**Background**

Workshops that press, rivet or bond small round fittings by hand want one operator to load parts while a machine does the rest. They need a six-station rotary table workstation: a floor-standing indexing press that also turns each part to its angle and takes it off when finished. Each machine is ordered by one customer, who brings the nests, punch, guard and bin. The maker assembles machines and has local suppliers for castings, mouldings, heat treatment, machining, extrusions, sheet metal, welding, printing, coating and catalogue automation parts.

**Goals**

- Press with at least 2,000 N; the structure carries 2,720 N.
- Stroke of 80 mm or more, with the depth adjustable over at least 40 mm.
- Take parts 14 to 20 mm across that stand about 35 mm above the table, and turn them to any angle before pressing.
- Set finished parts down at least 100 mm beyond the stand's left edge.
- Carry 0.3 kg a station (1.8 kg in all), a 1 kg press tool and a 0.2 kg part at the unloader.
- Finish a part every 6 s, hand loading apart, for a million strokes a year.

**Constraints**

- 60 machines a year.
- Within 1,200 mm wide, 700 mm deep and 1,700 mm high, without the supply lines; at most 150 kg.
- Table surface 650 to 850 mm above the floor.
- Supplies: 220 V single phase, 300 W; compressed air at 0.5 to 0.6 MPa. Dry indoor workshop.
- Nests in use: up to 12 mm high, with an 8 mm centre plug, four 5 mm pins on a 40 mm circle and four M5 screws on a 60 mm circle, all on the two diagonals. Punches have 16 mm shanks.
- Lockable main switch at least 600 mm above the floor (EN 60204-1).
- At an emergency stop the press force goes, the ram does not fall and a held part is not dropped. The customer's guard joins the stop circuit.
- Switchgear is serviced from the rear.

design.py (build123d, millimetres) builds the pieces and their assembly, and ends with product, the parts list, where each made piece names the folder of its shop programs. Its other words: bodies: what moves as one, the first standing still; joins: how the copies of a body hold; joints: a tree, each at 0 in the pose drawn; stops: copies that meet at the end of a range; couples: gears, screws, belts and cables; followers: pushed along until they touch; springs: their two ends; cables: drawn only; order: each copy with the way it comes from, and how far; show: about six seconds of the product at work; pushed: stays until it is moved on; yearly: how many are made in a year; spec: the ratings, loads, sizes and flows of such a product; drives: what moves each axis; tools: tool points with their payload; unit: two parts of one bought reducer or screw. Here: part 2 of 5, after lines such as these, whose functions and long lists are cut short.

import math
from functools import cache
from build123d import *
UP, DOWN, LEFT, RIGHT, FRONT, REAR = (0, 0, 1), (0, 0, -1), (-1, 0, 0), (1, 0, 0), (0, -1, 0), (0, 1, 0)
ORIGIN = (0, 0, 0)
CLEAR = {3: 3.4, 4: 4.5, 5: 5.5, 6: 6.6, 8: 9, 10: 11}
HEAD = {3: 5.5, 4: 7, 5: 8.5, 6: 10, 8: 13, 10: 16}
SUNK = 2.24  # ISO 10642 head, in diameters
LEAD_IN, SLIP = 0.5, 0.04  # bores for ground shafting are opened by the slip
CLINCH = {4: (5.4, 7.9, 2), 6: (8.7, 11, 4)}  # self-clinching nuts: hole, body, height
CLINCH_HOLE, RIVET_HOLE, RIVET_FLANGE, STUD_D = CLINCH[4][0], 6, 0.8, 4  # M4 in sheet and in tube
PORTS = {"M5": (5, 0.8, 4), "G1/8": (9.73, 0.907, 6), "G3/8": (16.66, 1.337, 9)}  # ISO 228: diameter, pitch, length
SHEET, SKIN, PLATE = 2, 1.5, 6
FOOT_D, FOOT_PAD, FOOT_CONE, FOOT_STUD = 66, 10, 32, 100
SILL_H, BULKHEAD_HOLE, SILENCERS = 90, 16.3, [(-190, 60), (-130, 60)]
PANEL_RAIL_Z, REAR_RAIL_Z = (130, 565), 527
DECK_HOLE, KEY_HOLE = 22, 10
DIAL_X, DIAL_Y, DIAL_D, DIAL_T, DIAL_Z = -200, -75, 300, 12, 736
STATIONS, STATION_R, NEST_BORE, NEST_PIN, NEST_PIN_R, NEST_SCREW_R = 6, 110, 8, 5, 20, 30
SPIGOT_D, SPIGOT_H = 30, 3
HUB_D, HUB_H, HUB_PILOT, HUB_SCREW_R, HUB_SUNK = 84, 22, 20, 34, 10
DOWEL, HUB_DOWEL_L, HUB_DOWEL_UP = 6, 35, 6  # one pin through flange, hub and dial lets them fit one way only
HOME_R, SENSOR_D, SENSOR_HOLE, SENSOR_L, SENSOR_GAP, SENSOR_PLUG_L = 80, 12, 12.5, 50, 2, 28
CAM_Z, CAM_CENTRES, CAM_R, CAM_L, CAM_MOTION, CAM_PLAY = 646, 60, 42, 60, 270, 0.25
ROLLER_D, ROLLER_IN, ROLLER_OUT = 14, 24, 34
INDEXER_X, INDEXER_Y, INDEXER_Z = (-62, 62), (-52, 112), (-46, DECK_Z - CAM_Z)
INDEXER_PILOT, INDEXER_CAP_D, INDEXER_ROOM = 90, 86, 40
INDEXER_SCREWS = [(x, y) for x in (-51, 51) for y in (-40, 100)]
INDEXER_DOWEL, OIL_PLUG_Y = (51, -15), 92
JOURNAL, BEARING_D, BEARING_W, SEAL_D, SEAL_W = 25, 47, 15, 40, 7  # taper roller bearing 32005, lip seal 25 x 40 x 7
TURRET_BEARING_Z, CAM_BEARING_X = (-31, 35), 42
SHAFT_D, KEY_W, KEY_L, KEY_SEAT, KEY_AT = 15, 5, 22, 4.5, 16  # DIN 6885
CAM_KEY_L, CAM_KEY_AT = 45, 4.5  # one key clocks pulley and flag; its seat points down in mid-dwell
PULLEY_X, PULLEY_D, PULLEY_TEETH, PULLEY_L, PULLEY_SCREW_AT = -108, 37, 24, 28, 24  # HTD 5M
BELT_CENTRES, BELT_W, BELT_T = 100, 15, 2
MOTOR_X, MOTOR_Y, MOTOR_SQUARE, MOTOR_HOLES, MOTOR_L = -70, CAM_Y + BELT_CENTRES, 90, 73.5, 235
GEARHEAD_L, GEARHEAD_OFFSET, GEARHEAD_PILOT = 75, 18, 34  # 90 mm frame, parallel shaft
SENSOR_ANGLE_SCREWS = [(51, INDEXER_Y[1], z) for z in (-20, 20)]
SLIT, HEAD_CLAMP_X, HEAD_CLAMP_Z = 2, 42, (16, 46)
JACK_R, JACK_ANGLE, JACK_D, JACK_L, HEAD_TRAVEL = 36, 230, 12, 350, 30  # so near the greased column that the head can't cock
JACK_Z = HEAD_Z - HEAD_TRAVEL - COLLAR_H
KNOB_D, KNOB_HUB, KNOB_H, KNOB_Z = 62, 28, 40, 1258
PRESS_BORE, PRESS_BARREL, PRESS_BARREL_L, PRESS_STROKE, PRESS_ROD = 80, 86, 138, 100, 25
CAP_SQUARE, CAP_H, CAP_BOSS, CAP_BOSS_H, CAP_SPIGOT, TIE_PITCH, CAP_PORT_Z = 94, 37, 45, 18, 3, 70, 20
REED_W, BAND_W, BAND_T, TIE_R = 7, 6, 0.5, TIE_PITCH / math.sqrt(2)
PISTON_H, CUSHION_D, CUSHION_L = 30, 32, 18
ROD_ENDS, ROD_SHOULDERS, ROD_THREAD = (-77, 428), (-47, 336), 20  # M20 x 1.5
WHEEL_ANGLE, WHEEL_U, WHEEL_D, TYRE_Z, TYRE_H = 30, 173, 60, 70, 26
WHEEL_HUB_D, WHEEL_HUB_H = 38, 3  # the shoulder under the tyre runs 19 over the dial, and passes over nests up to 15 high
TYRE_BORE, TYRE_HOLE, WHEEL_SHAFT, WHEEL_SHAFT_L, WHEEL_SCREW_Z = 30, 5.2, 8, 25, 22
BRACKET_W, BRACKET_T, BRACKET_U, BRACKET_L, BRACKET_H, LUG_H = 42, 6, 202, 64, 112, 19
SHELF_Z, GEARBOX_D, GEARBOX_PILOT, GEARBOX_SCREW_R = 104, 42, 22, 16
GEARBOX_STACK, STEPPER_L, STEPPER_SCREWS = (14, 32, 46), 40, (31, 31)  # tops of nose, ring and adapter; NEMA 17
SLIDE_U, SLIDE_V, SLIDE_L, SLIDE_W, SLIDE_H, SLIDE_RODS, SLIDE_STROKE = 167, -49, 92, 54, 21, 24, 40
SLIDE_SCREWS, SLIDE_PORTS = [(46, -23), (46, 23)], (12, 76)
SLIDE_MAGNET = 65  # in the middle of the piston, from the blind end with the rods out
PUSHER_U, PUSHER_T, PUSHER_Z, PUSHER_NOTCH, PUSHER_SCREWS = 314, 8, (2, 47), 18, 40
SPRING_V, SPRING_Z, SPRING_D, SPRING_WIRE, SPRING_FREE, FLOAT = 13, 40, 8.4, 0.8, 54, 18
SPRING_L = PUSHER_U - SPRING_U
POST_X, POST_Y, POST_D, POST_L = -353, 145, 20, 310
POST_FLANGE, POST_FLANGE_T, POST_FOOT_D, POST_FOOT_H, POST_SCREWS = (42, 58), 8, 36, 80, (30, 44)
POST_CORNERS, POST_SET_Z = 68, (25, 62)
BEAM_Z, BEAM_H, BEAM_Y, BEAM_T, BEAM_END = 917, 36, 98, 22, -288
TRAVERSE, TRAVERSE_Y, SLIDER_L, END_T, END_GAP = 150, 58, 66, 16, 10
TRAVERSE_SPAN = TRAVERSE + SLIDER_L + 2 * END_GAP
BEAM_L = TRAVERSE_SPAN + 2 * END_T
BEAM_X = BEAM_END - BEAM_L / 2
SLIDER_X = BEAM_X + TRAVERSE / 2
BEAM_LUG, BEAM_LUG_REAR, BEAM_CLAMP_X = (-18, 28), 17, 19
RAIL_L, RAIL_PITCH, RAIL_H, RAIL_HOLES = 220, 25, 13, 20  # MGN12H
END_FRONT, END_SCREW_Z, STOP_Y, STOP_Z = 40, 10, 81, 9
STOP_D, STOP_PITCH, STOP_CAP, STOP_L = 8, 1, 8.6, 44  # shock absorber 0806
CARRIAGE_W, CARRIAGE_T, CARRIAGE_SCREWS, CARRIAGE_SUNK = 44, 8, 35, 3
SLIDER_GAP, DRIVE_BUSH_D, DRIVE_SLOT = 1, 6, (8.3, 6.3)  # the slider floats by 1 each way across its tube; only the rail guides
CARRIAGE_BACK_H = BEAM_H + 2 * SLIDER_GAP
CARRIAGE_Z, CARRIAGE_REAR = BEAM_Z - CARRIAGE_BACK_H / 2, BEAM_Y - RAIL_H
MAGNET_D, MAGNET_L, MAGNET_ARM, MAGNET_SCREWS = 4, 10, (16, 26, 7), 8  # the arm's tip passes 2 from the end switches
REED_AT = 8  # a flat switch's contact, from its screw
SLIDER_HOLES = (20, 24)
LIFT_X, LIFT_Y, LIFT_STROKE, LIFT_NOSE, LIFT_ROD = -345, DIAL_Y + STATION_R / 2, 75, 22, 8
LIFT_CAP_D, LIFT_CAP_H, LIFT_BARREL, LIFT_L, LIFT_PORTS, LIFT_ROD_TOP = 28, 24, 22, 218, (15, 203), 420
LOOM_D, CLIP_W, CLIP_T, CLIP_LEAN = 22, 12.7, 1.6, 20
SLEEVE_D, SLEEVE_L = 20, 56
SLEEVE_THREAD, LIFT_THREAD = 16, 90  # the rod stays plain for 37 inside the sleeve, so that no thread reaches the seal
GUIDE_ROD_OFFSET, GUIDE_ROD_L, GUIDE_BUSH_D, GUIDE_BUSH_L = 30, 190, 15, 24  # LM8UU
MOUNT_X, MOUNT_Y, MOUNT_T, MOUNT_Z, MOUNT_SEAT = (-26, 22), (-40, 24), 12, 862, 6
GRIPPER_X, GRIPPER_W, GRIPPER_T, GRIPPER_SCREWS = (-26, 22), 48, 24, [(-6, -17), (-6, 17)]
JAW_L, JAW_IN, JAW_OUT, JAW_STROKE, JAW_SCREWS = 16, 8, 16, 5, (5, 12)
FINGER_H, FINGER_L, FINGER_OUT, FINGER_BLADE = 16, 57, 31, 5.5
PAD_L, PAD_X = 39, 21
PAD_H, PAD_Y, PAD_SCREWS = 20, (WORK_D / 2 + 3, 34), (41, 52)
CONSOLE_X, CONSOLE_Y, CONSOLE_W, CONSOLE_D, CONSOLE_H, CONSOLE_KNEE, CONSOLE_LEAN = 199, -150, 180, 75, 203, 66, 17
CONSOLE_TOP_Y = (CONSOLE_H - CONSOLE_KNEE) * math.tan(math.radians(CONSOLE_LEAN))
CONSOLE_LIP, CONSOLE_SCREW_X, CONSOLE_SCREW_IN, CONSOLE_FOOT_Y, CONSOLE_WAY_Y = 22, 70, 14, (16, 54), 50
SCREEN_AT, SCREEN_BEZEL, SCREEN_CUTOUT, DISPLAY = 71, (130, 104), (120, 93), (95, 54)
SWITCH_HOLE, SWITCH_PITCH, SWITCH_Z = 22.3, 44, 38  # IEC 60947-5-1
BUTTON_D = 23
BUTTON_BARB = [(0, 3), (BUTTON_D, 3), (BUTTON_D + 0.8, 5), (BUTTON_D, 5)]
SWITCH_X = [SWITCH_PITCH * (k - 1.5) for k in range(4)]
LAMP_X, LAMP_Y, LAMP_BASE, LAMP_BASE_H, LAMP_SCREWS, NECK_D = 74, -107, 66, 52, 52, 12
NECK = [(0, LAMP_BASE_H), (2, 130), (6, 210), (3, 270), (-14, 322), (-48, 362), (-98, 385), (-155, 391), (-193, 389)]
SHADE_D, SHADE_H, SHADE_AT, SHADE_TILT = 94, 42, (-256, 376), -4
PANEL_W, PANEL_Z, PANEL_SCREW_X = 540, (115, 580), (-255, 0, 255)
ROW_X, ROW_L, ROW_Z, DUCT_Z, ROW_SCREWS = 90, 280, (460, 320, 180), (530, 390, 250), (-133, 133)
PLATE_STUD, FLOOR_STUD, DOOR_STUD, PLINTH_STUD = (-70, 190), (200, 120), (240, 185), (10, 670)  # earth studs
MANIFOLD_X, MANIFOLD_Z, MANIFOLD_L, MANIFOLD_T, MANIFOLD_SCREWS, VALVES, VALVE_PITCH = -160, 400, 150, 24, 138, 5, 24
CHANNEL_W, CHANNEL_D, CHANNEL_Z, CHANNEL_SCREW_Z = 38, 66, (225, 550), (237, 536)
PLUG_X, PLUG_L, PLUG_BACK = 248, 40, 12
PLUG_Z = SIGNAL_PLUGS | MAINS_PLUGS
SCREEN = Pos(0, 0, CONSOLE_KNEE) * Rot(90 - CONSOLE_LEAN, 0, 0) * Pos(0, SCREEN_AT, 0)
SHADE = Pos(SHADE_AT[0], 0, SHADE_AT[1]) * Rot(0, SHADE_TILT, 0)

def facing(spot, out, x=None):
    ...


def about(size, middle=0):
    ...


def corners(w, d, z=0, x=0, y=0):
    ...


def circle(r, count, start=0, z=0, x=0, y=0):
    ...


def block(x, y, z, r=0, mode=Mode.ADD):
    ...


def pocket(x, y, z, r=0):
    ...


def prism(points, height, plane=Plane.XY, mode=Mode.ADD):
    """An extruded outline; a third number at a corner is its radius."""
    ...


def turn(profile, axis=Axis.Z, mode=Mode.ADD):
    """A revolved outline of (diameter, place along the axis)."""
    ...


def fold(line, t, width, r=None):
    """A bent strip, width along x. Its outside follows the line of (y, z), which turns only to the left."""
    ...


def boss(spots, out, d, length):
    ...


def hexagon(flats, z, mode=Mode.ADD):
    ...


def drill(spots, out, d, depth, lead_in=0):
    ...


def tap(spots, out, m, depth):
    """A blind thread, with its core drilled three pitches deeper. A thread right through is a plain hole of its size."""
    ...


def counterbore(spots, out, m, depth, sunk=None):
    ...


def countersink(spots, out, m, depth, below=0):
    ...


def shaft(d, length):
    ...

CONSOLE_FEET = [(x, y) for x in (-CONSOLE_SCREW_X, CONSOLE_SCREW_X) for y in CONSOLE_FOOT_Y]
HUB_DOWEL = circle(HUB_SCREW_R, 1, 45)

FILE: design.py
def make_tyre():
    """The hub's long set screw passes through it, and pins it against turning and creeping."""
    with BuildPart() as p:
        turn([(TYRE_BORE, 0), (WHEEL_D, 0), (WHEEL_D, TYRE_H), (TYRE_BORE, TYRE_H)])
        drill([(0, WHEEL_D / 2, WHEEL_SCREW_Z - WHEEL_HUB_H)], REAR, TYRE_HOLE, WHEEL_D / 2)
    return p.part


def make_pusher():
    """x across the slide, y up from the deck. The notch passes over the rail."""
    (near, step), (low, high) = about(SLIDE_W, SLIDE_V), PUSHER_Z
    with BuildPart() as p:
        prism([(near, low), (step, low), (step, PUSHER_NOTCH, 5.5), (BRACKET_W / 2, PUSHER_NOTCH), (BRACKET_W / 2, high, 2), (near, high, 2)], PUSHER_T)
        drill([(v, SLIDE_H / 2, PUSHER_T) for v in about(PUSHER_SCREWS, SLIDE_V)], UP, CLEAR[4], PUSHER_T)
        drill([(v, SPRING_Z, PUSHER_T) for v in about(2 * SPRING_V)], UP, 4, PUSHER_T)
    return p.part


def make_wheel_spring():
    with BuildPart() as p:
        turn([(SPRING_D - 2 * SPRING_WIRE, 0), (SPRING_D, 0), (SPRING_D, SPRING_L), (SPRING_D - 2 * SPRING_WIRE, SPRING_L)])
    return p.part


# ---- Unloader

POST_FOOT_PROFILE = [(POST_CORNERS, 0), (POST_CORNERS, POST_FLANGE_T), (POST_FOOT_D, POST_FLANGE_T), (POST_FOOT_D, POST_FOOT_H - 1), (POST_FOOT_D - 2, POST_FOOT_H)]


def make_post_foot():
    with BuildPart() as p:
        turn([(0, 0), *POST_FOOT_PROFILE, (0, POST_FOOT_H)])
        block(about(POST_FLANGE[0]), about(POST_FLANGE[1]), (0, POST_FOOT_H), mode=Mode.INTERSECT)
        drill([(0, 0, POST_FOOT_H)], UP, POST_D + SLIP, POST_FOOT_H, LEAD_IN)
        drill(corners(*POST_SCREWS, POST_FLANGE_T), UP, CLEAR[5], POST_FLANGE_T)
        drill([(POST_FOOT_D / 2, 0, z) for z in POST_SET_Z], RIGHT, 6, POST_FOOT_D / 2)
    return p.part


def make_post():
    with BuildPart() as p:
        shaft(POST_D, POST_L)
    return p.part


RAIL_SCREWS = [RAIL_PITCH * k for k in range(-4, 5)]
END_SCREWS = [(x, z) for x in about(BEAM_L - END_T) for z in about(2 * END_SCREW_Z)]
REED_SCREWS = [(x - REED_AT - BEAM_X, BEAM_T / 2, BEAM_H / 2) for x in (LIFT_X - TRAVERSE, LIFT_X)]
DRIVE_PINS = corners(*SLIDER_HOLES, CARRIAGE_Z - CARRIAGE_T - SLIDER_GAP, SLIDER_X, TRAVERSE_Y)[2:]
CARRIAGE_SCREW_X = (0, *about(CARRIAGE_SCREWS))


def make_beam():
    """From the middle of its front face."""
    x, y = POST_X - BEAM_X, POST_Y - BEAM_Y
    left, right, rear, end = x + BEAM_LUG[0], x + BEAM_LUG[1], y + BEAM_LUG_REAR, BEAM_L / 2
    with BuildPart() as p:
        prism([(-end, 0), (end, 0), (end, BEAM_T), (right, BEAM_T, 9), (right, rear, 3), (left, rear, 10), (left, BEAM_T, 9), (-end, BEAM_T)],
              BEAM_H, Plane.XY.offset(-BEAM_H / 2))
        drill([(x, y, BEAM_H / 2)], UP, POST_D + SLIP, BEAM_H, LEAD_IN)
        tap([(u, 0, 0) for u in RAIL_SCREWS], FRONT, 3, 8)
        drill([(u, BEAM_T, z) for u, z in END_SCREWS], REAR, CLEAR[5], BEAM_T)
        drill([(x + BEAM_CLAMP_X, rear, z) for z in about(2 * STOP_Z)], REAR, CLEAR[6], BEAM_LUG_REAR)
        tap([(x + BEAM_CLAMP_X, y, z) for z in about(2 * STOP_Z)], REAR, 6, 16)
        tap(REED_SCREWS, UP, 3, 8)
        pocket((x, right), about(SLIT, y), about(BEAM_H))
    return p.part


def make_end_block():
    """From the cylinder's axis: x to the rear, y up."""
    rear = BEAM_Y - TRAVERSE_Y
    with BuildPart() as p:
        block((END_FRONT - TRAVERSE_Y, rear), about(BEAM_H), about(END_T))
        drill([(0, 0, END_T / 2)], UP, 20.2, END_T, LEAD_IN)
        drill([(STOP_Y - TRAVERSE_Y, z, END_T / 2) for z in about(2 * STOP_Z)], UP, STOP_D, END_T)
        tap([(rear, z, 0) for z in about(2 * END_SCREW_Z)], RIGHT, 5, 9)
    return p.part


def make_carriage():
    """From the lift cylinder's seat."""
    rear = CARRIAGE_REAR - LIFT_Y
    side, front = CARRIAGE_W / 2, -GUIDE_ROD_OFFSET - GUIDE_BUSH_D
    with BuildPart() as p:
        prism([(-side, front, 18), (side, front, 18), (side, rear), (-side, rear)], CARRIAGE_T, Plane.XY.offset(-CARRIAGE_T))
        drill([ORIGIN], UP, LIFT_NOSE + 0.2, CARRIAGE_T, LEAD_IN)
        drill([(0, -GUIDE_ROD_OFFSET, 0)], UP, GUIDE_BUSH_D, CARRIAGE_T, LEAD_IN)
        with BuildSketch(), Locations(*[(x - LIFT_X, y - LIFT_Y) for x, y, _ in DRIVE_PINS]):
            SlotOverall(*DRIVE_SLOT, rotation=90)
        extrude(amount=-CARRIAGE_T, mode=Mode.SUBTRACT)
        drill([(x, rear - CARRIAGE_T / 2, 0) for x in CARRIAGE_SCREW_X], UP, CLEAR[4], CARRIAGE_T)
    return p.part


def make_carriage_back():
    with BuildPart() as p:
        block(about(CARRIAGE_W), about(CARRIAGE_BACK_H), (0, CARRIAGE_T))
        counterbore(corners(RAIL_HOLES, RAIL_HOLES, CARRIAGE_T), UP, 3, CARRIAGE_T, CARRIAGE_SUNK)
        tap([(x, -CARRIAGE_BACK_H / 2, CARRIAGE_T / 2) for x in CARRIAGE_SCREW_X], FRONT, 4, 10)
        tap([(x, CARRIAGE_BACK_H / 2, CARRIAGE_T / 2) for x in about(MAGNET_SCREWS)], REAR, 3, 7)
    return p.part


MAGNET_FIXINGS = [(x, CARRIAGE_T / 2, MAGNET_ARM[2]) for x in about(MAGNET_SCREWS)]
MAGNET_SEAT = (MAGNET_ARM[1] - MAGNET_ARM[2] / 2, MAGNET_ARM[2] / 2)


def make_magnet_arm():
    """From the top front edge of the carriage back; it reaches over the beam."""
    width, length, height = MAGNET_ARM
    with BuildPart() as p:
        block(about(width), (0, length), (0, height))
        drill(MAGNET_FIXINGS, UP, CLEAR[3], height)
        drill([(width / 2, *MAGNET_SEAT)], RIGHT, MAGNET_D + 0.1, (width + MAGNET_L) / 2, 0.3)
    return p.part


def make_gripper_mount():
    with BuildPart() as p:
        block(MOUNT_X, MOUNT_Y, (0, MOUNT_T), 3)
        drill([(0, 0, MOUNT_T)], UP, LIFT_ROD, MOUNT_T)
        drill([(x, y, MOUNT_T) for x, y in GRIPPER_SCREWS], UP, 4, MOUNT_T)
        drill([(0, -GUIDE_ROD_OFFSET, MOUNT_T)], UP, LIFT_ROD + 0.1, MOUNT_SEAT)
        countersink([(0, -GUIDE_ROD_OFFSET, 0)], DOWN, 4, MOUNT_T)
    return p.part


def make_guide_rod():
    with BuildPart() as p:
        shaft(LIFT_ROD, GUIDE_ROD_L)
        tap([ORIGIN], DOWN, 4, 10)
    return p.part


def make_finger():
    """From the gripper's nose. It is the same either way up."""
    blade = FINGER_OUT - FINGER_BLADE
    with BuildPart() as p:
        prism([(1, JAW_OUT), (JAW_L, JAW_OUT), (JAW_L, blade, 4.5), (FINGER_L, blade), (FINGER_L, FINGER_OUT), (1, FINGER_OUT)], FINGER_H, Plane.XY.offset(-FINGER_H / 2))
        drill([(x, FINGER_OUT, 0) for x in JAW_SCREWS], REAR, CLEAR[3], FINGER_OUT - JAW_OUT)
        drill([(x, FINGER_OUT, 0) for x in PAD_SCREWS], REAR, 3, FINGER_BLADE)
    return p.part


def make_finger_pad():
    with BuildPart() as p:
        block((0, PAD_L), PAD_Y, about(PAD_H))
        fillet(p.edges().filter_by(Axis.X), 1)
        pocket((0, FINGER_L - PAD_X + 0.4), (FINGER_OUT - FINGER_BLADE - 0.3, FINGER_OUT), about(FINGER_H + 0.4))
        drill([(x - PAD_X, PAD_Y[1], 0) for x in PAD_SCREWS], REAR, CLEAR[3], PAD_Y[1] - FINGER_OUT)
    return p.part


# ---- Console and control plate

CONSOLE_LINE = [(CONSOLE_D, CONSOLE_H - CONSOLE_LIP), (CONSOLE_D, CONSOLE_H), (CONSOLE_TOP_Y, CONSOLE_H), (0, CONSOLE_KNEE), (0, 0)]
CONSOLE_FLOOR_LINE = [(SHEET, 0), (CONSOLE_D, 0), (CONSOLE_D, CONSOLE_LIP)]
CONSOLE_SCREWS = [(x, z) for z in (CONSOLE_SCREW_IN, CONSOLE_H - CONSOLE_SCREW_IN) for x in about(2 * CONSOLE_SCREW_X)]


def make_console_shell():
    with BuildPart() as p:
        fold(CONSOLE_LINE, SHEET, CONSOLE_W - 2 * SHEET)
        with BuildSketch(Plane(SCREEN)):
            RectangleRounded(*SCREEN_CUTOUT, 1)
        extrude(amount=SHEET + 1, both=True, mode=Mode.SUBTRACT)
        drill([(x, 0, SWITCH_Z) for x in SWITCH_X], FRONT, SWITCH_HOLE, SHEET)
        drill([(x, CONSOLE_D, z) for x, z in CONSOLE_SCREWS[2:]], REAR, CLINCH_HOLE, SHEET)
    return p.part


def make_console_cheek():
    with BuildPart() as p:
        prism([(0, 0), (CONSOLE_D, 0), *[(*corner, 2 * SHEET) for corner in CONSOLE_LINE[1:-1]]], SHEET)
    return p.part


def make_console_floor():
    with BuildPart() as p:
        fold(CONSOLE_FLOOR_LINE, SHEET, CONSOLE_W - 2 * SHEET)
        drill([(0, CONSOLE_WAY_Y, 0)], DOWN, DECK_HOLE + 8, SHEET)
        drill([(x, y, 0) for x, y in CONSOLE_FEET], DOWN, CLINCH_HOLE, SHEET)
        drill([(x, CONSOLE_D, z) for x, z in CONSOLE_SCREWS[:2]], REAR, CLINCH_HOLE, SHEET)
    return p.part


def make_console_back():
    with BuildPart() as p:
        block(about(CONSOLE_W - 2), (2, CONSOLE_H - 4), (0, SKIN), 3)
        drill([(x, z, SKIN) for x, z in CONSOLE_SCREWS], UP, CLEAR[4], SKIN)
    return p.part


RAIL_FIXINGS = [(ROW_X + x, z) for z in ROW_Z for x in ROW_SCREWS]
DUCT_FIXINGS = [(ROW_X + x, z) for z in DUCT_Z for x in ROW_SCREWS]
MANIFOLD_FIXINGS = [(x, MANIFOLD_Z) for x in about(MANIFOLD_SCREWS, MANIFOLD_X)]
CHANNEL_FIXINGS = [(PLUG_X, z) for z in CHANNEL_SCREW_Z]
PLATE_FIXINGS = RAIL_FIXINGS + DUCT_FIXINGS + MANIFOLD_FIXINGS + CHANNEL_FIXINGS


def make_control_plate():
    """x across, y up from its lower edge."""
    flat = lambda points: [(x, z - PANEL_Z[0], 0) for x, z in points]
    with BuildPart() as p:
        block(about(PANEL_W), (0, PANEL_Z[1] - PANEL_Z[0]), (0, SHEET), 4)
        drill(flat([(x, z) for x in PANEL_SCREW_X for z in PANEL_RAIL_Z]), DOWN, CLEAR[4], SHEET)
        drill(flat(PLATE_FIXINGS), DOWN, CLINCH_HOLE, SHEET)
        drill(flat([PLATE_STUD]), DOWN, STUD_D, SHEET)
    return p.part


CHANNEL_LINE = [(CHANNEL_W, CHANNEL_D), (0, CHANNEL_D), (0, 0), (CHANNEL_W, 0)]


def make_socket_channel():
    """The riser across the ends of the ducts, with the sockets for the plinth's leads. From its middle: x down, z to the rear."""
    row = lambda heights, z: [(sum(CHANNEL_Z) / 2 - height, PANEL_W / 2 - PLUG_X, z) for height in heights]
    with BuildPart() as p:
        fold(CHANNEL_LINE, SKIN, CHANNEL_Z[1] - CHANNEL_Z[0])
        drill(row(PLUG_Z.values(), CHANNEL_D), UP, BULKHEAD_HOLE, SKIN)
        drill(row(CHANNEL_SCREW_Z, CHANNEL_D), UP, KEY_HOLE, SKIN)
        drill(row(CHANNEL_SCREW_Z, 0), DOWN, CLEAR[4], SKIN)
    return p.part


# ---- Standard parts

@cache
def make_cap_screw(m, length):
    with BuildPart() as p:
        turn([(0, -length), (0.8 * m, -length), (m, 0.1 * m - length), (m, 0), (HEAD[m], 0), (HEAD[m], 0.9 * m), (0.9 * HEAD[m], m), (0, m)])
        hexagon(0.8 * m, (0.45 * m, m), Mode.SUBTRACT)
    return p.part


@cache
def make_button_screw(m, length):
    with BuildPart() as p:
        turn([(0, -length), (m, -length), (m, 0), (1.8 * m, 0), (1.8 * m, 0.12 * m), (1.45 * m, 0.38 * m), (0.8 * m, 0.55 * m), (0, 0.55 * m)])
        hexagon(0.62 * m, (0.2 * m, m), Mode.SUBTRACT)
    return p.part


@cache
def make_sunk_screw(m, length):
    with BuildPart() as p:
        turn([(0, -length), (m, -length), (m, (1 - SUNK) * m / 2), (SUNK * m, 0), (0, 0)])
        hexagon(0.62 * m, (-0.44 * m, 0), Mode.SUBTRACT)
    return p.part


@cache
def make_set_screw(m, length):
    with BuildPart() as p:
        turn([(0, -length), (m - 1.2, -length), (m, 0.6 - length), (m, 0), (0, 0)])
        hexagon(m / 2, (-0.39 * length, 0), Mode.SUBTRACT)
    return p.part


@cache
def make_nut(m, flats, height):
    with BuildPart() as p:
        turn([(m, 0), (flats - 0.2, 0), (1.2 * flats, 0.06 * flats), (1.2 * flats, height - 0.06 * flats), (flats - 0.2, height), (m, height)])
        hexagon(flats, (0, height), Mode.INTERSECT)
    return p.part


@cache
def make_ring(bore, d, height):
    """A washer, bush, seal, spacer or (with no bore) a pin."""
    with BuildPart() as p:
        turn([(bore, 0), (d, 0), (d, height), (bore, height)])
    return p.part


@cache
def make_dowel(d, length):
    with BuildPart() as p:
        shaft(d, length)
    return p.part


@cache
def make_grommet(hole, wall):
    with BuildPart() as p:
        turn([(hole - 4, 2), (hole + 4, 2), (hole + 5, 0), (hole, 0), (hole, -wall), (hole + 5, -wall), (hole + 4, -wall - 2), (hole - 4, -wall - 2)])
    return p.part


@cache
def make_clinch_nut(m):
    hole, d, height = CLINCH[m]
    with BuildPart() as p:
        turn([(m, -0.9), (hole, -0.9), (hole, 0), (d, 0), (d, height), (m, height)])
    return p.part


@cache
def make_rivet_nut():
    with BuildPart() as p:
        turn([(4, -10), (RIVET_HOLE, -10), (RIVET_HOLE, 0), (9, 0), (9, RIVET_FLANGE), (4, RIVET_FLANGE)])
    return p.part


def in_clip(d, along=0):
    return d, along, d / 2 + CLIP_T


@cache
def make_loom_clip(d=LOOM_D, m=6):
    """A P-clip, from the face under its screw; the loom runs along y."""
    with BuildPart() as p:
        block((-m, d), about(CLIP_W), (0, CLIP_T))
        boss([in_clip(d, -CLIP_W / 2)], REAR, d + CLIP_T, CLIP_W)
        drill([in_clip(d, -CLIP_W / 2)], FRONT, d + 0.2, CLIP_W)
        drill([ORIGIN], DOWN, CLEAR[m], CLIP_T)
    return p.part


@cache
def make_key(length=KEY_L, middle=KEY_AT, width=KEY_W, height=KEY_W, seat=KEY_SEAT):
    """From the axis of its shaft; it lies toward +y."""
    with BuildPart() as p:
        with BuildSketch(Plane.XZ.offset(-seat)), Locations((0, middle)):
            SlotOverall(length, width, rotation=90)
        extrude(amount=-height)
    return p.part


@cache
def make_levelling_foot():
    top = FOOT_PAD + FOOT_CONE
    with BuildPart() as p:
        turn([(0, FOOT_PAD), (FOOT_D - 6, FOOT_PAD), (FOOT_D - 6, FOOT_PAD + 5), (34, top - 3), (26, top), (12, top), (12, FOOT_STUD), (0, FOOT_STUD)])
        hexagon(19, (top, top + 8))
    return p.part


def make_gland():
    with BuildPart() as p:
        turn([(0, -8), (16, -8), (16, 0), (15.2, 0), (15.2, 5.5), (21.2, 5.5), (21.2, 19), (15.2, 25), (0, 25)])
        hexagon(19, (0, 3.5))
        drill([(0, 0, 25)], UP, 8, 33)
    return p.part


def make_silencer():
    with BuildPart() as p:
        turn([(0, -20), (16, -20), (16, 0), (18, 0), (18, 34), (14, 38), (0, 38)])
        hexagon(19, (0, 6))
        drill([(0, 0, -20)], DOWN, 10, 52)
    return p.part


@cache
def make_panel_socket():
    """From the panel's face. The rib in its mouth keys the plug."""
    with BuildPart() as p:
        turn([(0, -PLUG_BACK), (12, -PLUG_BACK), (12, -8), (16, -8), (16, 0), (19, 0), (19, 2), (16, 2), (16, 8), (12, 8), (12, 1), (0, 1)])
        block(about(2), (4.5, 7), (1, 8))
    return p.part


@cache
def make_plug():
    """With its coupling ring, from the panel's face."""
    with BuildPart() as p:
        turn([(0, 1.5), (11.8, 1.5), (11.8, 8), (16, 8), (16, 3), (19, 3), (19, 12), (15, 12), (15, PLUG_L - 10), (11, PLUG_L), (0, PLUG_L)])
        pocket(about(2.2), (4.4, 7), (1, 8))
    return p.part


@cache
def make_sensor_plug():
    """From the sensor's tail."""
    with BuildPart() as p:
        turn([(0, 0), (SENSOR_D, 0), (SENSOR_D, -7), (14.5, -7), (14.5, 5), (12, 5), (12, SENSOR_PLUG_L - 10), (7, SENSOR_PLUG_L), (0, SENSOR_PLUG_L)])
    return p.part


ELBOWS = {"M5": (10, 8, 17), "G1/8": (13, 10, 21), "G3/8": (19, 17, 24)}  # body, height of the tube socket, its reach


@cache
def make_flow_control(port, tube):
    """An elbow with a needle; its tube socket points along x."""
    (d, _, length), (body, height, reach) = PORTS[port], ELBOWS[port]
    top = height + body / 2 + 1
    needle = 2 if port == "G3/8" else 9
    with BuildPart() as p:
        turn([(0, -length), (d, -length), (d, 0), (body, 0), (body, top - 1), (body - 2, top), (3, top), (3, top + needle / 2), (7, top + needle / 2), (7, top + needle), (0, top + needle)])
        hexagon(body + 0.2, (0, 3))
        boss([(0, 0, height)], RIGHT, 0.85 * body, reach)
        drill([(reach, 0, height)], RIGHT, tube, reach)
        drill([(0, 0, -length)], DOWN, 0.3 * body, length + height)
    return p.part


FITTING_KNEE, FITTING_REACH = Pos(0, 0, 14) * Rot(0, 45, 0), 17


def make_angled_fitting():
    """Its tube socket leans toward x."""
    d, _, length = PORTS["G3/8"]
    with BuildPart() as p:
        turn([(6, -length), (d, -length), (d, 0), (11, 0), (11, FITTING_KNEE.position.Z), (6, FITTING_KNEE.position.Z)])
        add(make_nut(8, 17, 5))
        add(FITTING_KNEE * Pos(0, 0, -5) * make_dowel(15, FITTING_REACH + 5))
        add(FITTING_KNEE * make_ring(0, 8, FITTING_REACH), mode=Mode.SUBTRACT)
        drill([ORIGIN], DOWN, 5, FITTING_KNEE.position.Z + 1)
    return p.part


def port(spots, out, size, passage):
    d, _, length = PORTS[size]
    drill(spots, out, d, length + 1.5)
    drill(spots, out, 0.4 * d, passage)


@cache
def make_switch_clip(d):
    """Spring strip that snaps round a tie rod or barrel of that diameter; its two tabs are pressed into the switch's foot."""
    with BuildPart() as p:
        boss([(0, 0, -BAND_W / 2)], UP, d + 2 * BAND_T, BAND_W)
        for x in about(2):
            block(about(BAND_T, x), (0, d / 2 + 3), about(BAND_W - 2))
        drill([(0, 0, BAND_W / 2)], UP, d, BAND_W)
        pocket(about(0.8 * d), (-d, 0), about(BAND_W))
    return p.part


@cache
def make_reed_switch(d, reach):
    """From the axis of its clip; the switch's middle lies at reach toward +y."""
    with BuildPart() as p:
        block(about(4), (0, reach), about(BAND_W))
        block(about(REED_W), about(REED_W, reach), about(22), 1)
        drill([(0, 0, BAND_W / 2)], UP, d + 2 * BAND_T, BAND_W)
        add(make_switch_clip(d), mode=Mode.SUBTRACT)
    return p.part


@cache
def make_flat_switch():
    with BuildPart() as p:
        block(about(24, REED_AT), about(8), (0, 5), 1)
        drill([(0, 0, 5)], UP, CLEAR[3], 5)
    return p.part


# ---- Cam indexer and its drive

def make_indexer_housing():
    (x0, x1), (y0, y1), (z0, z1) = INDEXER_X, INDEXER_Y, INDEXER_Z
    seat = TURRET_BEARING_Z[1]
    with BuildPart() as p:
        block(INDEXER_X, INDEXER_Y, INDEXER_Z, 3)
        pocket(about(2 * INDEXER_ROOM), (y0 + 8, y1 - 7), (z0, z1 - 9), 6)
        boss([(0, 0, z1)], UP, INDEXER_PILOT - 0.04, 4)
        boss([(0, 0, seat)], UP, BEARING_D + 13, z1 - seat)
        drill([(0, 0, seat)], DOWN, BEARING_D, BEARING_W)
        drill([(0, 0, z1 + 4)], UP, SEAL_D, 10)
        drill([(x1, CAM_CENTRES, 0)], RIGHT, INDEXER_CAP_D, x1 - x0)
        drill([(x, y, z1) for x, y in INDEXER_SCREWS], UP, 8, 18)
        drill([(*INDEXER_DOWEL, z1)], UP, DOWEL, 10)
        drill(SENSOR_ANGLE_SCREWS, REAR, 5, 10)
    return p.part


def make_indexer_lid():
    low, seat = INDEXER_Z[0], TURRET_BEARING_Z[0]
    with BuildPart() as p:
        block(INDEXER_X, INDEXER_Y, (low - 6, low), 3)
        boss([(0, 0, low)], UP, BEARING_D + 13, seat - low)
        drill([(0, 0, seat)], UP, BEARING_D, BEARING_W)
        drill([(0, 0, low)], UP, SEAL_D, 2)
        boss([(x, y, low - 6) for x, y in INDEXER_SCREWS], DOWN, 10, 4)  # its screws
        boss([(0, OIL_PLUG_Y, low - 6)], DOWN, 16, 4)  # oil plug
    return p.part


@cache
def make_bearing_carrier():
    """The housing of a camshaft bearing, from the middle of the cam."""
    wall, seat = INDEXER_X[1], CAM_BEARING_X + BEARING_W
    with BuildPart() as p:
        turn([(BEARING_D, CAM_BEARING_X), (INDEXER_CAP_D, CAM_BEARING_X), (INDEXER_CAP_D, wall), (INDEXER_CAP_D + 10, wall), (INDEXER_CAP_D + 10, wall + 5),
              (SEAL_D, wall + 5), (SEAL_D, seat), (BEARING_D, seat)])
        boss(circle(INDEXER_CAP_D / 2, 4, 45, wall + 5), UP, 8, 3)
    return p.part


@cache
def make_bearing_cup():
    with BuildPart() as p:
        turn([(43.6, 3), (BEARING_D, 3), (BEARING_D, BEARING_W), (38.5, BEARING_W)])
    return p.part


@cache
def make_bearing_cone():
    with BuildPart() as p:
        turn([(JOURNAL, 0), (37, 0), (37, 2.2), (35.6, 2.2), (30.6, BEARING_W - 1), (JOURNAL, BEARING_W - 1)])
        with PolarLocations(18.3, 14), Locations(Pos(0, 0, 8.2) * Rot(0, -12, 0)):
            Cylinder(2.3, 9.5)
    return p.part


def make_turret():
    (low, high), top = TURRET_BEARING_Z, DIAL_Z - HUB_H - CAM_Z
    hub = 2 * ROLLER_IN - 2
    with BuildPart() as p:
        turn([(0, low - BEARING_W), (JOURNAL, low - BEARING_W), (JOURNAL, low), (33, low), (33, -12), (hub, -12), (hub, 12), (33, 12), (33, high),
              (JOURNAL, high), (JOURNAL, top), (HUB_PILOT - 0.03, top), (HUB_PILOT - 0.03, top + SPIGOT_H), (0, top + SPIGOT_H)])
        for way in circle(1, STATIONS):  # needle-bearing cam followers on their studs
            boss([Vector(way) * (ROLLER_IN - 3)], way, 8, 3)
            boss([Vector(way) * ROLLER_IN], way, ROLLER_D, ROLLER_OUT - ROLLER_IN)
    return p.part


def make_output_flange():
    with BuildPart() as p:
        turn([(JOURNAL, -9), (HUB_D, -9), (HUB_D, 0), (JOURNAL, 0)])
        drill(circle(HUB_SCREW_R, 4), UP, 6, 9)
        drill(HUB_DOWEL, UP, DOWEL, 9, LEAD_IN)
    return p.part


def turret_angle(cam_angle):
    """Where a follower stands, in degrees from the line of centres: modified sine law, with 0 in mid-dwell."""
    steps, rest = divmod(cam_angle - (360 - CAM_MOTION) / 2, 360)
    t, pi = min(rest / CAM_MOTION, 1), math.pi
    if 1 / 8 < t < 7 / 8:
        share = 2 + pi * t - 9 / 4 * math.sin((pi + 4 * pi * t) / 3)
    else:
        share = 4 * round(t) + pi * t - math.sin(4 * pi * t) / 4
    return (steps + share / (4 + pi) - 0.5) * 360 / STATIONS


def cam_groove(cam_angle):
    """The groove's section in the plane that faces the turret at this angle; it widens with the helix."""
    angle, rate = math.radians(turret_angle(cam_angle)), turret_angle(cam_angle + 0.5) - turret_angle(cam_angle - 0.5)
    along, across = Vector(-math.sin(angle), math.cos(angle)), Vector(math.cos(angle), math.sin(angle))
    half = lambda r: ROLLER_D / 2 * math.hypot(1, rate * r / (CAM_CENTRES - r * math.cos(angle))) + CAM_PLAY
    near, far = ROLLER_IN - 4, ROLLER_OUT + 1.5
    points = [along * r + across * side * half(r) - Vector(0, CAM_CENTRES) for r, side in ((near, -1), (far, -1), (far, 1), (near, 1))]
    return Face(Wire.make_polygon([q.rotate(Axis.X, -cam_angle) for q in points]))


def make_globoidal_cam():
    with BuildPart() as p:
        with BuildSketch():
            Rectangle(CAM_L, CAM_R, align=(Align.CENTER, Align.MIN))
            with Locations((0, CAM_CENTRES)):
                Circle(ROLLER_IN + 1, mode=Mode.SUBTRACT)
        revolve(axis=Axis.X)
        loft([cam_groove(angle) for angle in range(-235, 596, 10)], mode=Mode.SUBTRACT)
        drill([(CAM_L / 2, 0, 0)], RIGHT, 32, CAM_L)
    return p.part


def make_camshaft():
    seal, end = INDEXER_X[1] + 7, PULLEY_X + PULLEY_L - DIAL_X
    with BuildPart() as p:
        turn([(0, -seal), (JOURNAL, -seal), (JOURNAL, -CAM_BEARING_X), (32, -CAM_BEARING_X), (32, CAM_BEARING_X), (JOURNAL, CAM_BEARING_X), (JOURNAL, seal),
              (SHAFT_D - 0.02, seal), (SHAFT_D - 0.02, end), (SHAFT_D - 1, end + LEAD_IN), (0, end + LEAD_IN)], Axis.X)
        add(facing((PULLEY_X - DIAL_X, 0, 0), RIGHT, FRONT) * make_key(CAM_KEY_L, CAM_KEY_AT), mode=Mode.SUBTRACT)
    return p.part


def make_gearmotor():
    """From its mounting face, along z: gearhead, motor, brake and fan cowl; the terminal box lies toward +x."""
    with BuildPart() as p:
        block(about(MOTOR_SQUARE), about(MOTOR_SQUARE), (0, GEARHEAD_L), 6)
        turn([(0, GEARHEAD_L), (86, GEARHEAD_L), (86, 165), (89, 165), (89, MOTOR_L - 6), (78, MOTOR_L), (0, MOTOR_L)])
        block((35, 58), about(44), (95, 150), 3)
        boss([(-GEARHEAD_OFFSET, 0, 0)], DOWN, GEARHEAD_PILOT, 7)
        drill([(-GEARHEAD_OFFSET, 0, -7)], DOWN, SHAFT_D + 0.04, 37)
        drill(corners(MOTOR_HOLES, MOTOR_HOLES), DOWN, 8.5, GEARHEAD_L)
    return p.part


def make_gearmotor_shaft():
    with BuildPart() as p:
        turn([(0, 0), (SHAFT_D - 1, 0), (SHAFT_D - 0.02, LEAD_IN), (SHAFT_D - 0.02, MOTOR_X - PULLEY_X + 29.9), (0, MOTOR_X - PULLEY_X + 29.9)])
        add(make_key(), mode=Mode.SUBTRACT)
    return p.part


@cache
def make_pulley():
    with BuildPart() as p:
        turn([(0, 0), (44, 0), (44, 1.5), (PULLEY_D, 1.5), (PULLEY_D, 18.5), (44, 18.5), (44, 20), (30, 20), (30, PULLEY_L), (0, PULLEY_L)])
        drill(circle(PULLEY_D / 2 - 0.6, PULLEY_TEETH, 0, 18.5), UP, 3, 17)
        drill([ORIGIN], DOWN, SHAFT_D, PULLEY_L, LEAD_IN)
        pocket(about(KEY_W + 0.02), (0, KEY_SEAT + KEY_W + 0.3), (0, PULLEY_L))
        drill([(0, 15, PULLEY_SCREW_AT)], REAR, 4, 8)
    return p.part


def make_belt():
    with BuildPart() as p:
        with BuildSketch():
            SlotCenterToCenter(BELT_CENTRES, PULLEY_D + 2 * BELT_T)
            SlotCenterToCenter(BELT_CENTRES, PULLEY_D, mode=Mode.SUBTRACT)
        extrude(amount=BELT_W)
    return p.part


# ---- Press cylinder, 80 x 100 with a through rod

@cache
def make_cylinder_cap():
    """From its outer face."""
    top = CAP_H + CAP_SPIGOT
    with BuildPart() as p:
        block(about(CAP_SQUARE), about(CAP_SQUARE), (0, CAP_H), 8)
        chamfer(p.edges().group_by(Axis.Z)[0], 1.5)
        turn([(0, -CAP_BOSS_H), (CAP_BOSS - 2, -CAP_BOSS_H), (CAP_BOSS - 0.06, 1 - CAP_BOSS_H), (CAP_BOSS - 0.06, 0), (0, 0)])
        turn([(0, CAP_H), (PRESS_BORE - 4, CAP_H), (PRESS_BORE - 4, top - 1), (PRESS_BORE, top - 1), (PRESS_BORE, top), (0, top)])
        turn([(0, -CAP_BOSS_H), (33, -CAP_BOSS_H), (33, -11), (29, -11), (29, 12), (36, 12), (36, top - 5), (42, top - 5), (42, top), (0, top)], mode=Mode.SUBTRACT)
        drill(corners(TIE_PITCH, TIE_PITCH), DOWN, 10, CAP_H)
        drill(corners(TIE_PITCH, TIE_PITCH), DOWN, 17, 2)
        for x in about(TIE_PITCH):  # cast recesses beside the boss
            pocket(about(16, x), about(44), (0, 5), 4)
        port([(-CAP_SQUARE / 2, 0, CAP_PORT_Z)], LEFT, "G3/8", CAP_SQUARE / 2)
        boss([(-CAP_SQUARE / 2, 20, CAP_PORT_Z)], LEFT, 8, 2)  # cushion screw
    return p.part

def make_piston_rod():
    (low, high), (lower, upper), d = ROD_ENDS, ROD_SHOULDERS, PRESS_ROD - 0.04
    with BuildPart() as p:
        turn([(0, low), (ROD_THREAD - 2, low), (ROD_THREAD, low + 1), (ROD_THREAD, lower), (d, lower), (d, upper), (ROD_THREAD, upper), (ROD_THREAD, high - 1), (ROD_THREAD - 2, high), (0, high)])
    return p.part


PISTON_RINGS = {"guide": (75, PRESS_BORE - 0.06, 6, 3), "seal": (70, PRESS_BORE, 6, 12), "magnet": (70, PRESS_BORE - 1, 5, 22),
                "static": (PRESS_ROD - 0.04, 29, 3, 13)}  # bore, outside, width, height on the piston


def make_piston():
    with BuildPart() as p:
        add(make_ring(PRESS_ROD - 0.04, PRESS_BORE - 1, PISTON_H))
        for bore, d, width, z in PISTON_RINGS.values():
            turn([(bore, z), (d, z), (d, z + width), (bore, z + width)], mode=Mode.SUBTRACT)
    return p.part


def make_knob():
    with BuildPart() as p:
        with BuildSketch(Plane.XY.offset(KNOB_H - 16)) as star:
            Circle(KNOB_D / 2)
            with PolarLocations(KNOB_D / 2 + 4, 6, 30):
                Circle(10, mode=Mode.SUBTRACT)
            fillet(star.vertices().filter_by(lambda v: abs(v.Y) > 1), 3)
        extrude(amount=16)
        fillet(p.edges().group_by(Axis.Z)[-1], 2)
        boss([ORIGIN], UP, KNOB_HUB, KNOB_H - 16)
        drill([ORIGIN], DOWN, JACK_D, JACK_Z + JACK_L - KNOB_Z + 4)
    return p.part


# ---- Linear guides, small cylinders and the wheel's drive

def make_rail(w, h, length, holes, m, sunk):
    with BuildPart() as p:
        block(about(length), about(w), (0, h))
        drill([(length / 2, y, 0.7 * h) for y in about(w)], RIGHT, 0.2 * h, length)  # ball tracks
        drill([(x, 0, h) for x in holes], UP, CLEAR[m], h)
        drill([(x, 0, h) for x in holes], UP, HEAD[m] + 0.5, sunk)
    return p.part


def make_rail_block(rail_w, rail_h, w, h, length, holes, m, depth):
    with BuildPart() as p:
        block(about(length), about(w), (0.3 * rail_h, h), 1.5)
        pocket(about(length), about(rail_w + 0.06), (0, rail_h + 0.06))
        boss([(-length / 2, y, 0.7 * rail_h) for y in about(rail_w)], RIGHT, 0.2 * rail_h - 0.06, length)  # rows of balls
        drill(corners(holes, holes, h), UP, m, depth)
    return p.part


SLIDE_SWITCHES = [(u - REED_AT, 0) for u in (SLIDE_MAGNET - SLIDE_STROKE, SLIDE_MAGNET)]


def make_slide_cylinder():
    """Twin-rod, from the middle of its blind end."""
    with BuildPart() as p:
        block((0, SLIDE_L), about(SLIDE_W), about(SLIDE_H))
        chamfer(p.edges().filter_by(Axis.X), 1)
        pocket((0, SLIDE_L), about(1.5, 7), (SLIDE_H / 2 - 1, SLIDE_H))
        drill([(SLIDE_L - 12, v, 0) for v in about(SLIDE_RODS)], RIGHT, 16, SLIDE_STROKE + 30)
        drill([(SLIDE_L, v, 0) for v in about(SLIDE_RODS)], RIGHT, 8, 12)
        drill([(0, v, 0) for v in about(SLIDE_RODS)], LEFT, 16, 2)
        drill([(u, v, SLIDE_H / 2) for u, v in SLIDE_SCREWS], UP, CLEAR[4], SLIDE_H)
        drill([(u, v, SLIDE_H / 2) for u, v in SLIDE_SWITCHES], UP, 3, 7)
        drill([(SLIDE_L / 2 - 8, -SLIDE_W / 2, 0)], FRONT, 4, 5)  # side mounting hole
        port([(u, -SLIDE_W / 2, 0) for u in SLIDE_PORTS], FRONT, "M5", 10)
    return p.part


@cache
def make_slide_rod():
    with BuildPart() as p:
        boss([(SLIDE_L - 12, 0, 0)], RIGHT, 7.96, PUSHER_U - SLIDE_U - SLIDE_L + 11)
        boss([(SLIDE_L - 12, 0, 0)], LEFT, 15.94, 30)
    return p.part


def make_slide_plate():
    with BuildPart() as p:
        block((-10, 0), about(SLIDE_W - 1), about(SLIDE_H - 2), 1)
        drill([(0, v, 0) for v in about(SLIDE_RODS)], RIGHT, 7.96, 10)
        drill([(0, v, 0) for v in about(PUSHER_SCREWS)], RIGHT, 4, 10)
    return p.part


def make_gearbox_nose():
    with BuildPart() as p:
        turn([(12, -2), (GEARBOX_PILOT - 0.04, -2), (GEARBOX_PILOT - 0.04, 0), (GEARBOX_D, 0), (GEARBOX_D, GEARBOX_STACK[0]), (16, GEARBOX_STACK[0]), (16, 0), (12, 0)])
        drill(circle(GEARBOX_SCREW_R, 4, 45), DOWN, 3, 8)
        for way in circle(1, 4, 20):
            drill([Vector(way) * GEARBOX_D / 2 + Vector(0, 0, 7)], way, 4, 2)
    return p.part


def nema_square(z, cut):
    """NEMA 17, with its corners cut."""
    a, b = GEARBOX_D / 2, GEARBOX_D / 2 - cut
    prism([(a, -b), (a, b), (b, a), (-b, a), (-a, b), (-a, -b), (-b, -a), (b, -a)], z[1] - z[0], Plane.XY.offset(z[0]))


def make_gearbox_adapter():
    height = GEARBOX_STACK[2] - GEARBOX_STACK[1]
    with BuildPart() as p:
        boss([ORIGIN], UP, GEARBOX_D - 0.2, height)
        nema_square((height - 3, height), 3)
        drill([ORIGIN], DOWN, 14, height)
        drill([(0, -GEARBOX_D / 2, 6)], FRONT, 7, 5)
    return p.part


def make_stepper():
    with BuildPart() as p:
        nema_square((0, 8), 4)
        nema_square((8, STEPPER_L - 9), 6)
        nema_square((STEPPER_L - 9, STEPPER_L), 4)
        drill([(0, 0, 7.9)], DOWN, 25.4, 23.2)
        drill([ORIGIN], DOWN, 5.04, STEPPER_L)
        drill(corners(*STEPPER_SCREWS, STEPPER_L) + [(0, 0, STEPPER_L)], UP, 6, 2)
        drill(corners(*STEPPER_SCREWS, STEPPER_L), UP, 3, STEPPER_L - 2)
        block((GEARBOX_D / 2, GEARBOX_D / 2 + 5), about(14), (STEPPER_L - 9, STEPPER_L - 1))  # keyed socket
    return p.part


def make_stepper_rotor():
    with BuildPart() as p:
        turn([(0, -26), (7.4, -26), (7.4, -16), (5, -16), (5, 8), (25, 8), (25, 31), (5, 31), (5, STEPPER_L - 1), (0, STEPPER_L - 1)])
    return p.part


def make_planet_carrier():
    tip, top = -WHEEL_SHAFT_L, GEARBOX_STACK[0]
    with BuildPart() as p:
        turn([(0, tip), (WHEEL_SHAFT - 1, tip), (WHEEL_SHAFT - 0.03, tip + LEAD_IN), (WHEEL_SHAFT - 0.03, top + 0.1), (28, top + 0.1), (28, top + 5), (0, top + 5)])
        boss(circle(9.8, 3, 0, top + 5), UP, 12, 10)
        pocket(about(WHEEL_SHAFT), (WHEEL_SHAFT / 2 - 0.5, WHEEL_SHAFT), (tip, tip + 16))  # flat for the set screw
    return p.part


def make_traverse_tube():
    """A rodless cylinder of 20 bore, from its middle."""
    half, end = TRAVERSE_SPAN / 2, TRAVERSE_SPAN / 2 + END_T + 7
    with BuildPart() as p:
        turn([(0, -end), (20, -end), (20, -half), (25, -half), (25, 6 - half), (21.6, 6 - half), (21.6, half - 6), (25, half - 6), (25, half), (20, half), (20, end), (0, end)], Axis.X)
        drill([(half - 7, 0, 0)], RIGHT, 20, TRAVERSE_SPAN - 14)
        port([(end, 0, 0)], RIGHT, "G1/8", 32)
        port([(-end, 0, 0)], LEFT, "G1/8", 32)
    return p.part


def make_traverse_slider():
    with BuildPart() as p:
        block(about(SLIDER_L), about(BEAM_H), about(BEAM_H))
        chamfer(p.edges().filter_by(Axis.X), 1)
        drill([(SLIDER_L / 2, 0, 0)], RIGHT, 21.7, SLIDER_L)
        drill(corners(*SLIDER_HOLES, -BEAM_H / 2), DOWN, 4, 10)
        drill([(x, -BEAM_H / 2, z) for x, z, _ in corners(*SLIDER_HOLES)], FRONT, 4, 3)
    return p.part


@cache
def make_shock_absorber():
    """From its striker, pressed in."""
    with BuildPart() as p:
        turn([(0, 0), (6.6, 0), (6.6, STOP_CAP), (STOP_D, STOP_CAP), (STOP_D, STOP_CAP + STOP_L), (0, STOP_CAP + STOP_L)])
    return p.part


def make_lift_cylinder():
    cap, top = LIFT_CAP_H, LIFT_L - LIFT_CAP_H
    with BuildPart() as p:
        turn([(0, -16), (LIFT_NOSE, -16), (LIFT_NOSE, 0), (LIFT_CAP_D, 0), (LIFT_CAP_D, cap), (LIFT_BARREL, cap + 2), (LIFT_BARREL, top - 2), (LIFT_CAP_D, top),
              (LIFT_CAP_D, LIFT_L - 5), (LIFT_NOSE, LIFT_L - 4), (LIFT_NOSE - 2, LIFT_L), (0, LIFT_L)])
        boss([(0, 0, z) for z in LIFT_PORTS], LEFT, 14, LIFT_CAP_D / 2 + 0.5)
        hexagon(LIFT_CAP_D + 1, (LIFT_L - 7.5, LIFT_L - 2))
        drill([(0, 0, LIFT_L)], UP, LIFT_ROD + 0.05, LIFT_L + 16)
        drill([(0, 0, LIFT_PORTS[1] + 3)], UP, 11, LIFT_PORTS[1] - LIFT_PORTS[0] + 6)
        drill([(0, 0, top)], UP, 20, top - cap)
        port([(-LIFT_CAP_D / 2 - 0.5, 0, z) for z in LIFT_PORTS], LEFT, "G1/8", 12)
    return p.part


def make_lift_rod():
    low = MOUNT_Z + 0.5 - CARRIAGE_Z
    with BuildPart() as p:
        boss([(0, 0, low)], UP, LIFT_ROD, LIFT_ROD_TOP - low)
        boss([(0, 0, LIFT_L - LIFT_CAP_H)], DOWN, 19.94, 20)
    return p.part


def make_stop_sleeve():
    with BuildPart() as p:
        shaft(SLEEVE_D, SLEEVE_L)
        drill([ORIGIN], DOWN, LIFT_ROD, SLEEVE_L)
        drill([ORIGIN], DOWN, CLEAR[LIFT_ROD], SLEEVE_L - SLEEVE_THREAD)
    return p.part


def make_rod_cap():
    with BuildPart() as p:
        boss([(0, 0, -15)], UP, 10.5, 20)
        fillet(p.edges().group_by(Axis.Z)[-1], 4)
        drill([(0, 0, -15)], DOWN, LIFT_ROD, 15)
    return p.part


GRIPPER_PORTS = [((-18, -GRIPPER_W / 2, 3), FRONT), ((GRIPPER_X[0], -12, 0), LEFT)]


def make_gripper():
    nose = GRIPPER_X[1]
    with BuildPart() as p:
        block(GRIPPER_X, about(GRIPPER_W), about(GRIPPER_T), 2)
        for y in ((JAW_IN - JAW_STROKE, JAW_OUT), (-JAW_OUT, JAW_STROKE - JAW_IN)):  # T-slots of the jaws
            pocket((nose - 8, nose - 3), y, about(14))
            pocket((nose - 3, nose), y, about(10))
        pocket((nose - 12, nose - 8), about(2 * JAW_OUT), about(14))  # room of the racks
        for y in about(GRIPPER_W):  # switch grooves
            pocket((0, nose - 4), about(5, y), about(5))
        counterbore([(x, y, -GRIPPER_T / 2) for x, y in GRIPPER_SCREWS], DOWN, 4, GRIPPER_T, 6)
        for mouth, out in GRIPPER_PORTS:
            port([mouth], out, "M5", 8)
    return p.part


@cache
def make_jaw():
    with BuildPart() as p:
        block((-7.97, -3.03), (JAW_IN, JAW_OUT), about(13.94))
        block((-11.9, -7), (JAW_IN, JAW_OUT), (0.3, 6))
        block((-11.9, -8.6), (-JAW_IN, JAW_OUT), (0.3, 6))  # rack
        block((-4, JAW_L), (JAW_IN, JAW_OUT), about(9.94))
        drill([(x, JAW_OUT, 0) for x in JAW_SCREWS], REAR, 3, JAW_OUT - JAW_IN)
    return p.part


# ---- Lamp, screen and switches

def make_lamp_base():
    with BuildPart() as p:
        for z, side, r in ((8, LAMP_BASE, 4), (24, LAMP_BASE - 3, 14), (40, LAMP_BASE - 14, 20), (LAMP_BASE_H - 3, 32, 15)):
            with BuildSketch(Plane.XY.offset(z)):
                RectangleRounded(side, side, r)
        loft()
        block(about(LAMP_BASE), about(LAMP_BASE), (0, 8), 4)
        boss([(0, 0, LAMP_BASE_H - 4)], UP, 22, 4)
        for x, y, _ in corners(LAMP_SCREWS + 8, LAMP_SCREWS + 8):
            pocket(about(19, x), about(19, y), (10, LAMP_BASE_H), 4)
        drill(corners(LAMP_SCREWS, LAMP_SCREWS), DOWN, CLEAR[4], 10)
        drill([ORIGIN], DOWN, 40, 25)
        drill([(0, -LAMP_BASE / 2, 0)], FRONT, 7, 14)
    return p.part


def make_lamp_shade():
    with BuildPart() as p:
        with BuildSketch(Plane.XZ):
            with BuildLine():
                Spline((SHADE_D / 2, 0), (SHADE_D / 2 - 2, 16), (31, 29), (13, SHADE_H - 4), tangents=((0, 1), (-1, 0.4)))
                Polyline((13, SHADE_H - 4), (9, SHADE_H), (0, SHADE_H), (0, 26), (20, 24), (SHADE_D / 2 - 8, 0), (SHADE_D / 2, 0))
            make_face()
        revolve(axis=Axis.Z)
        add(SHADE.inverse() * facing((NECK[-1][0], 0, NECK[-1][1]), LEFT) * make_ring(0, NECK_D + 4, 23))
    return p.part


def make_lamp_neck():
    with BuildPart() as p:
        with BuildLine(Plane.XZ):
            Spline(*NECK, tangents=((0, 1), (-1, 0)))
        with BuildSketch(Plane.XY.offset(LAMP_BASE_H)):
            Circle(NECK_D / 2)
        sweep()
    return p.part


def make_lamp_lens():
    with BuildPart() as p:
        turn([(0, 0), (SHADE_D, 0), (SHADE_D - 1, -3), (SHADE_D - 10, -5), (0, -6)])
    return p.part


def make_screen():
    with BuildPart() as p:
        block(about(SCREEN_BEZEL[0]), about(SCREEN_BEZEL[1]), (0, 5), 4)
        chamfer(p.edges().group_by(Axis.Z)[-1], 1)
        pocket(about(SCREEN_BEZEL[0] - 16), about(SCREEN_BEZEL[1] - 20), (4.5, 5), 2)
        pocket(about(DISPLAY[0]), about(DISPLAY[1]), (3, 5))
        block(about(SCREEN_CUTOUT[0] - 0.6), about(SCREEN_CUTOUT[1] - 0.6), (-28, 0), 2)
        drill([(x, 0, -28) for x in about(SCREEN_CUTOUT[0] - 16)], DOWN, 4, 9)
    return p.part


def make_display():
    with BuildPart() as p:
        block(about(DISPLAY[0]), about(DISPLAY[1]), (3, 4.4))
    return p.part


@cache
def make_screen_clamp():
    """Screwed to the back of the screen, it bears on the inside of the shell."""
    edge = SCREEN_CUTOUT[0] / 2
    with BuildPart() as p:
        block((edge + 1, edge + 5), about(40), (-30, -SHEET))
        block((edge - 14, edge + 5), about(40), (-30, -28))
        drill([(edge - 8, 0, -30)], DOWN, CLEAR[4], 2)
    return p.part


@cache
def make_switch_bezel():
    with BuildPart() as p:
        turn([(0, -14), (22, -14), (22, 0), (29, 0), (29, 7), (27, 10), (BUTTON_D, 10), *BUTTON_BARB[::-1]])
    return p.part
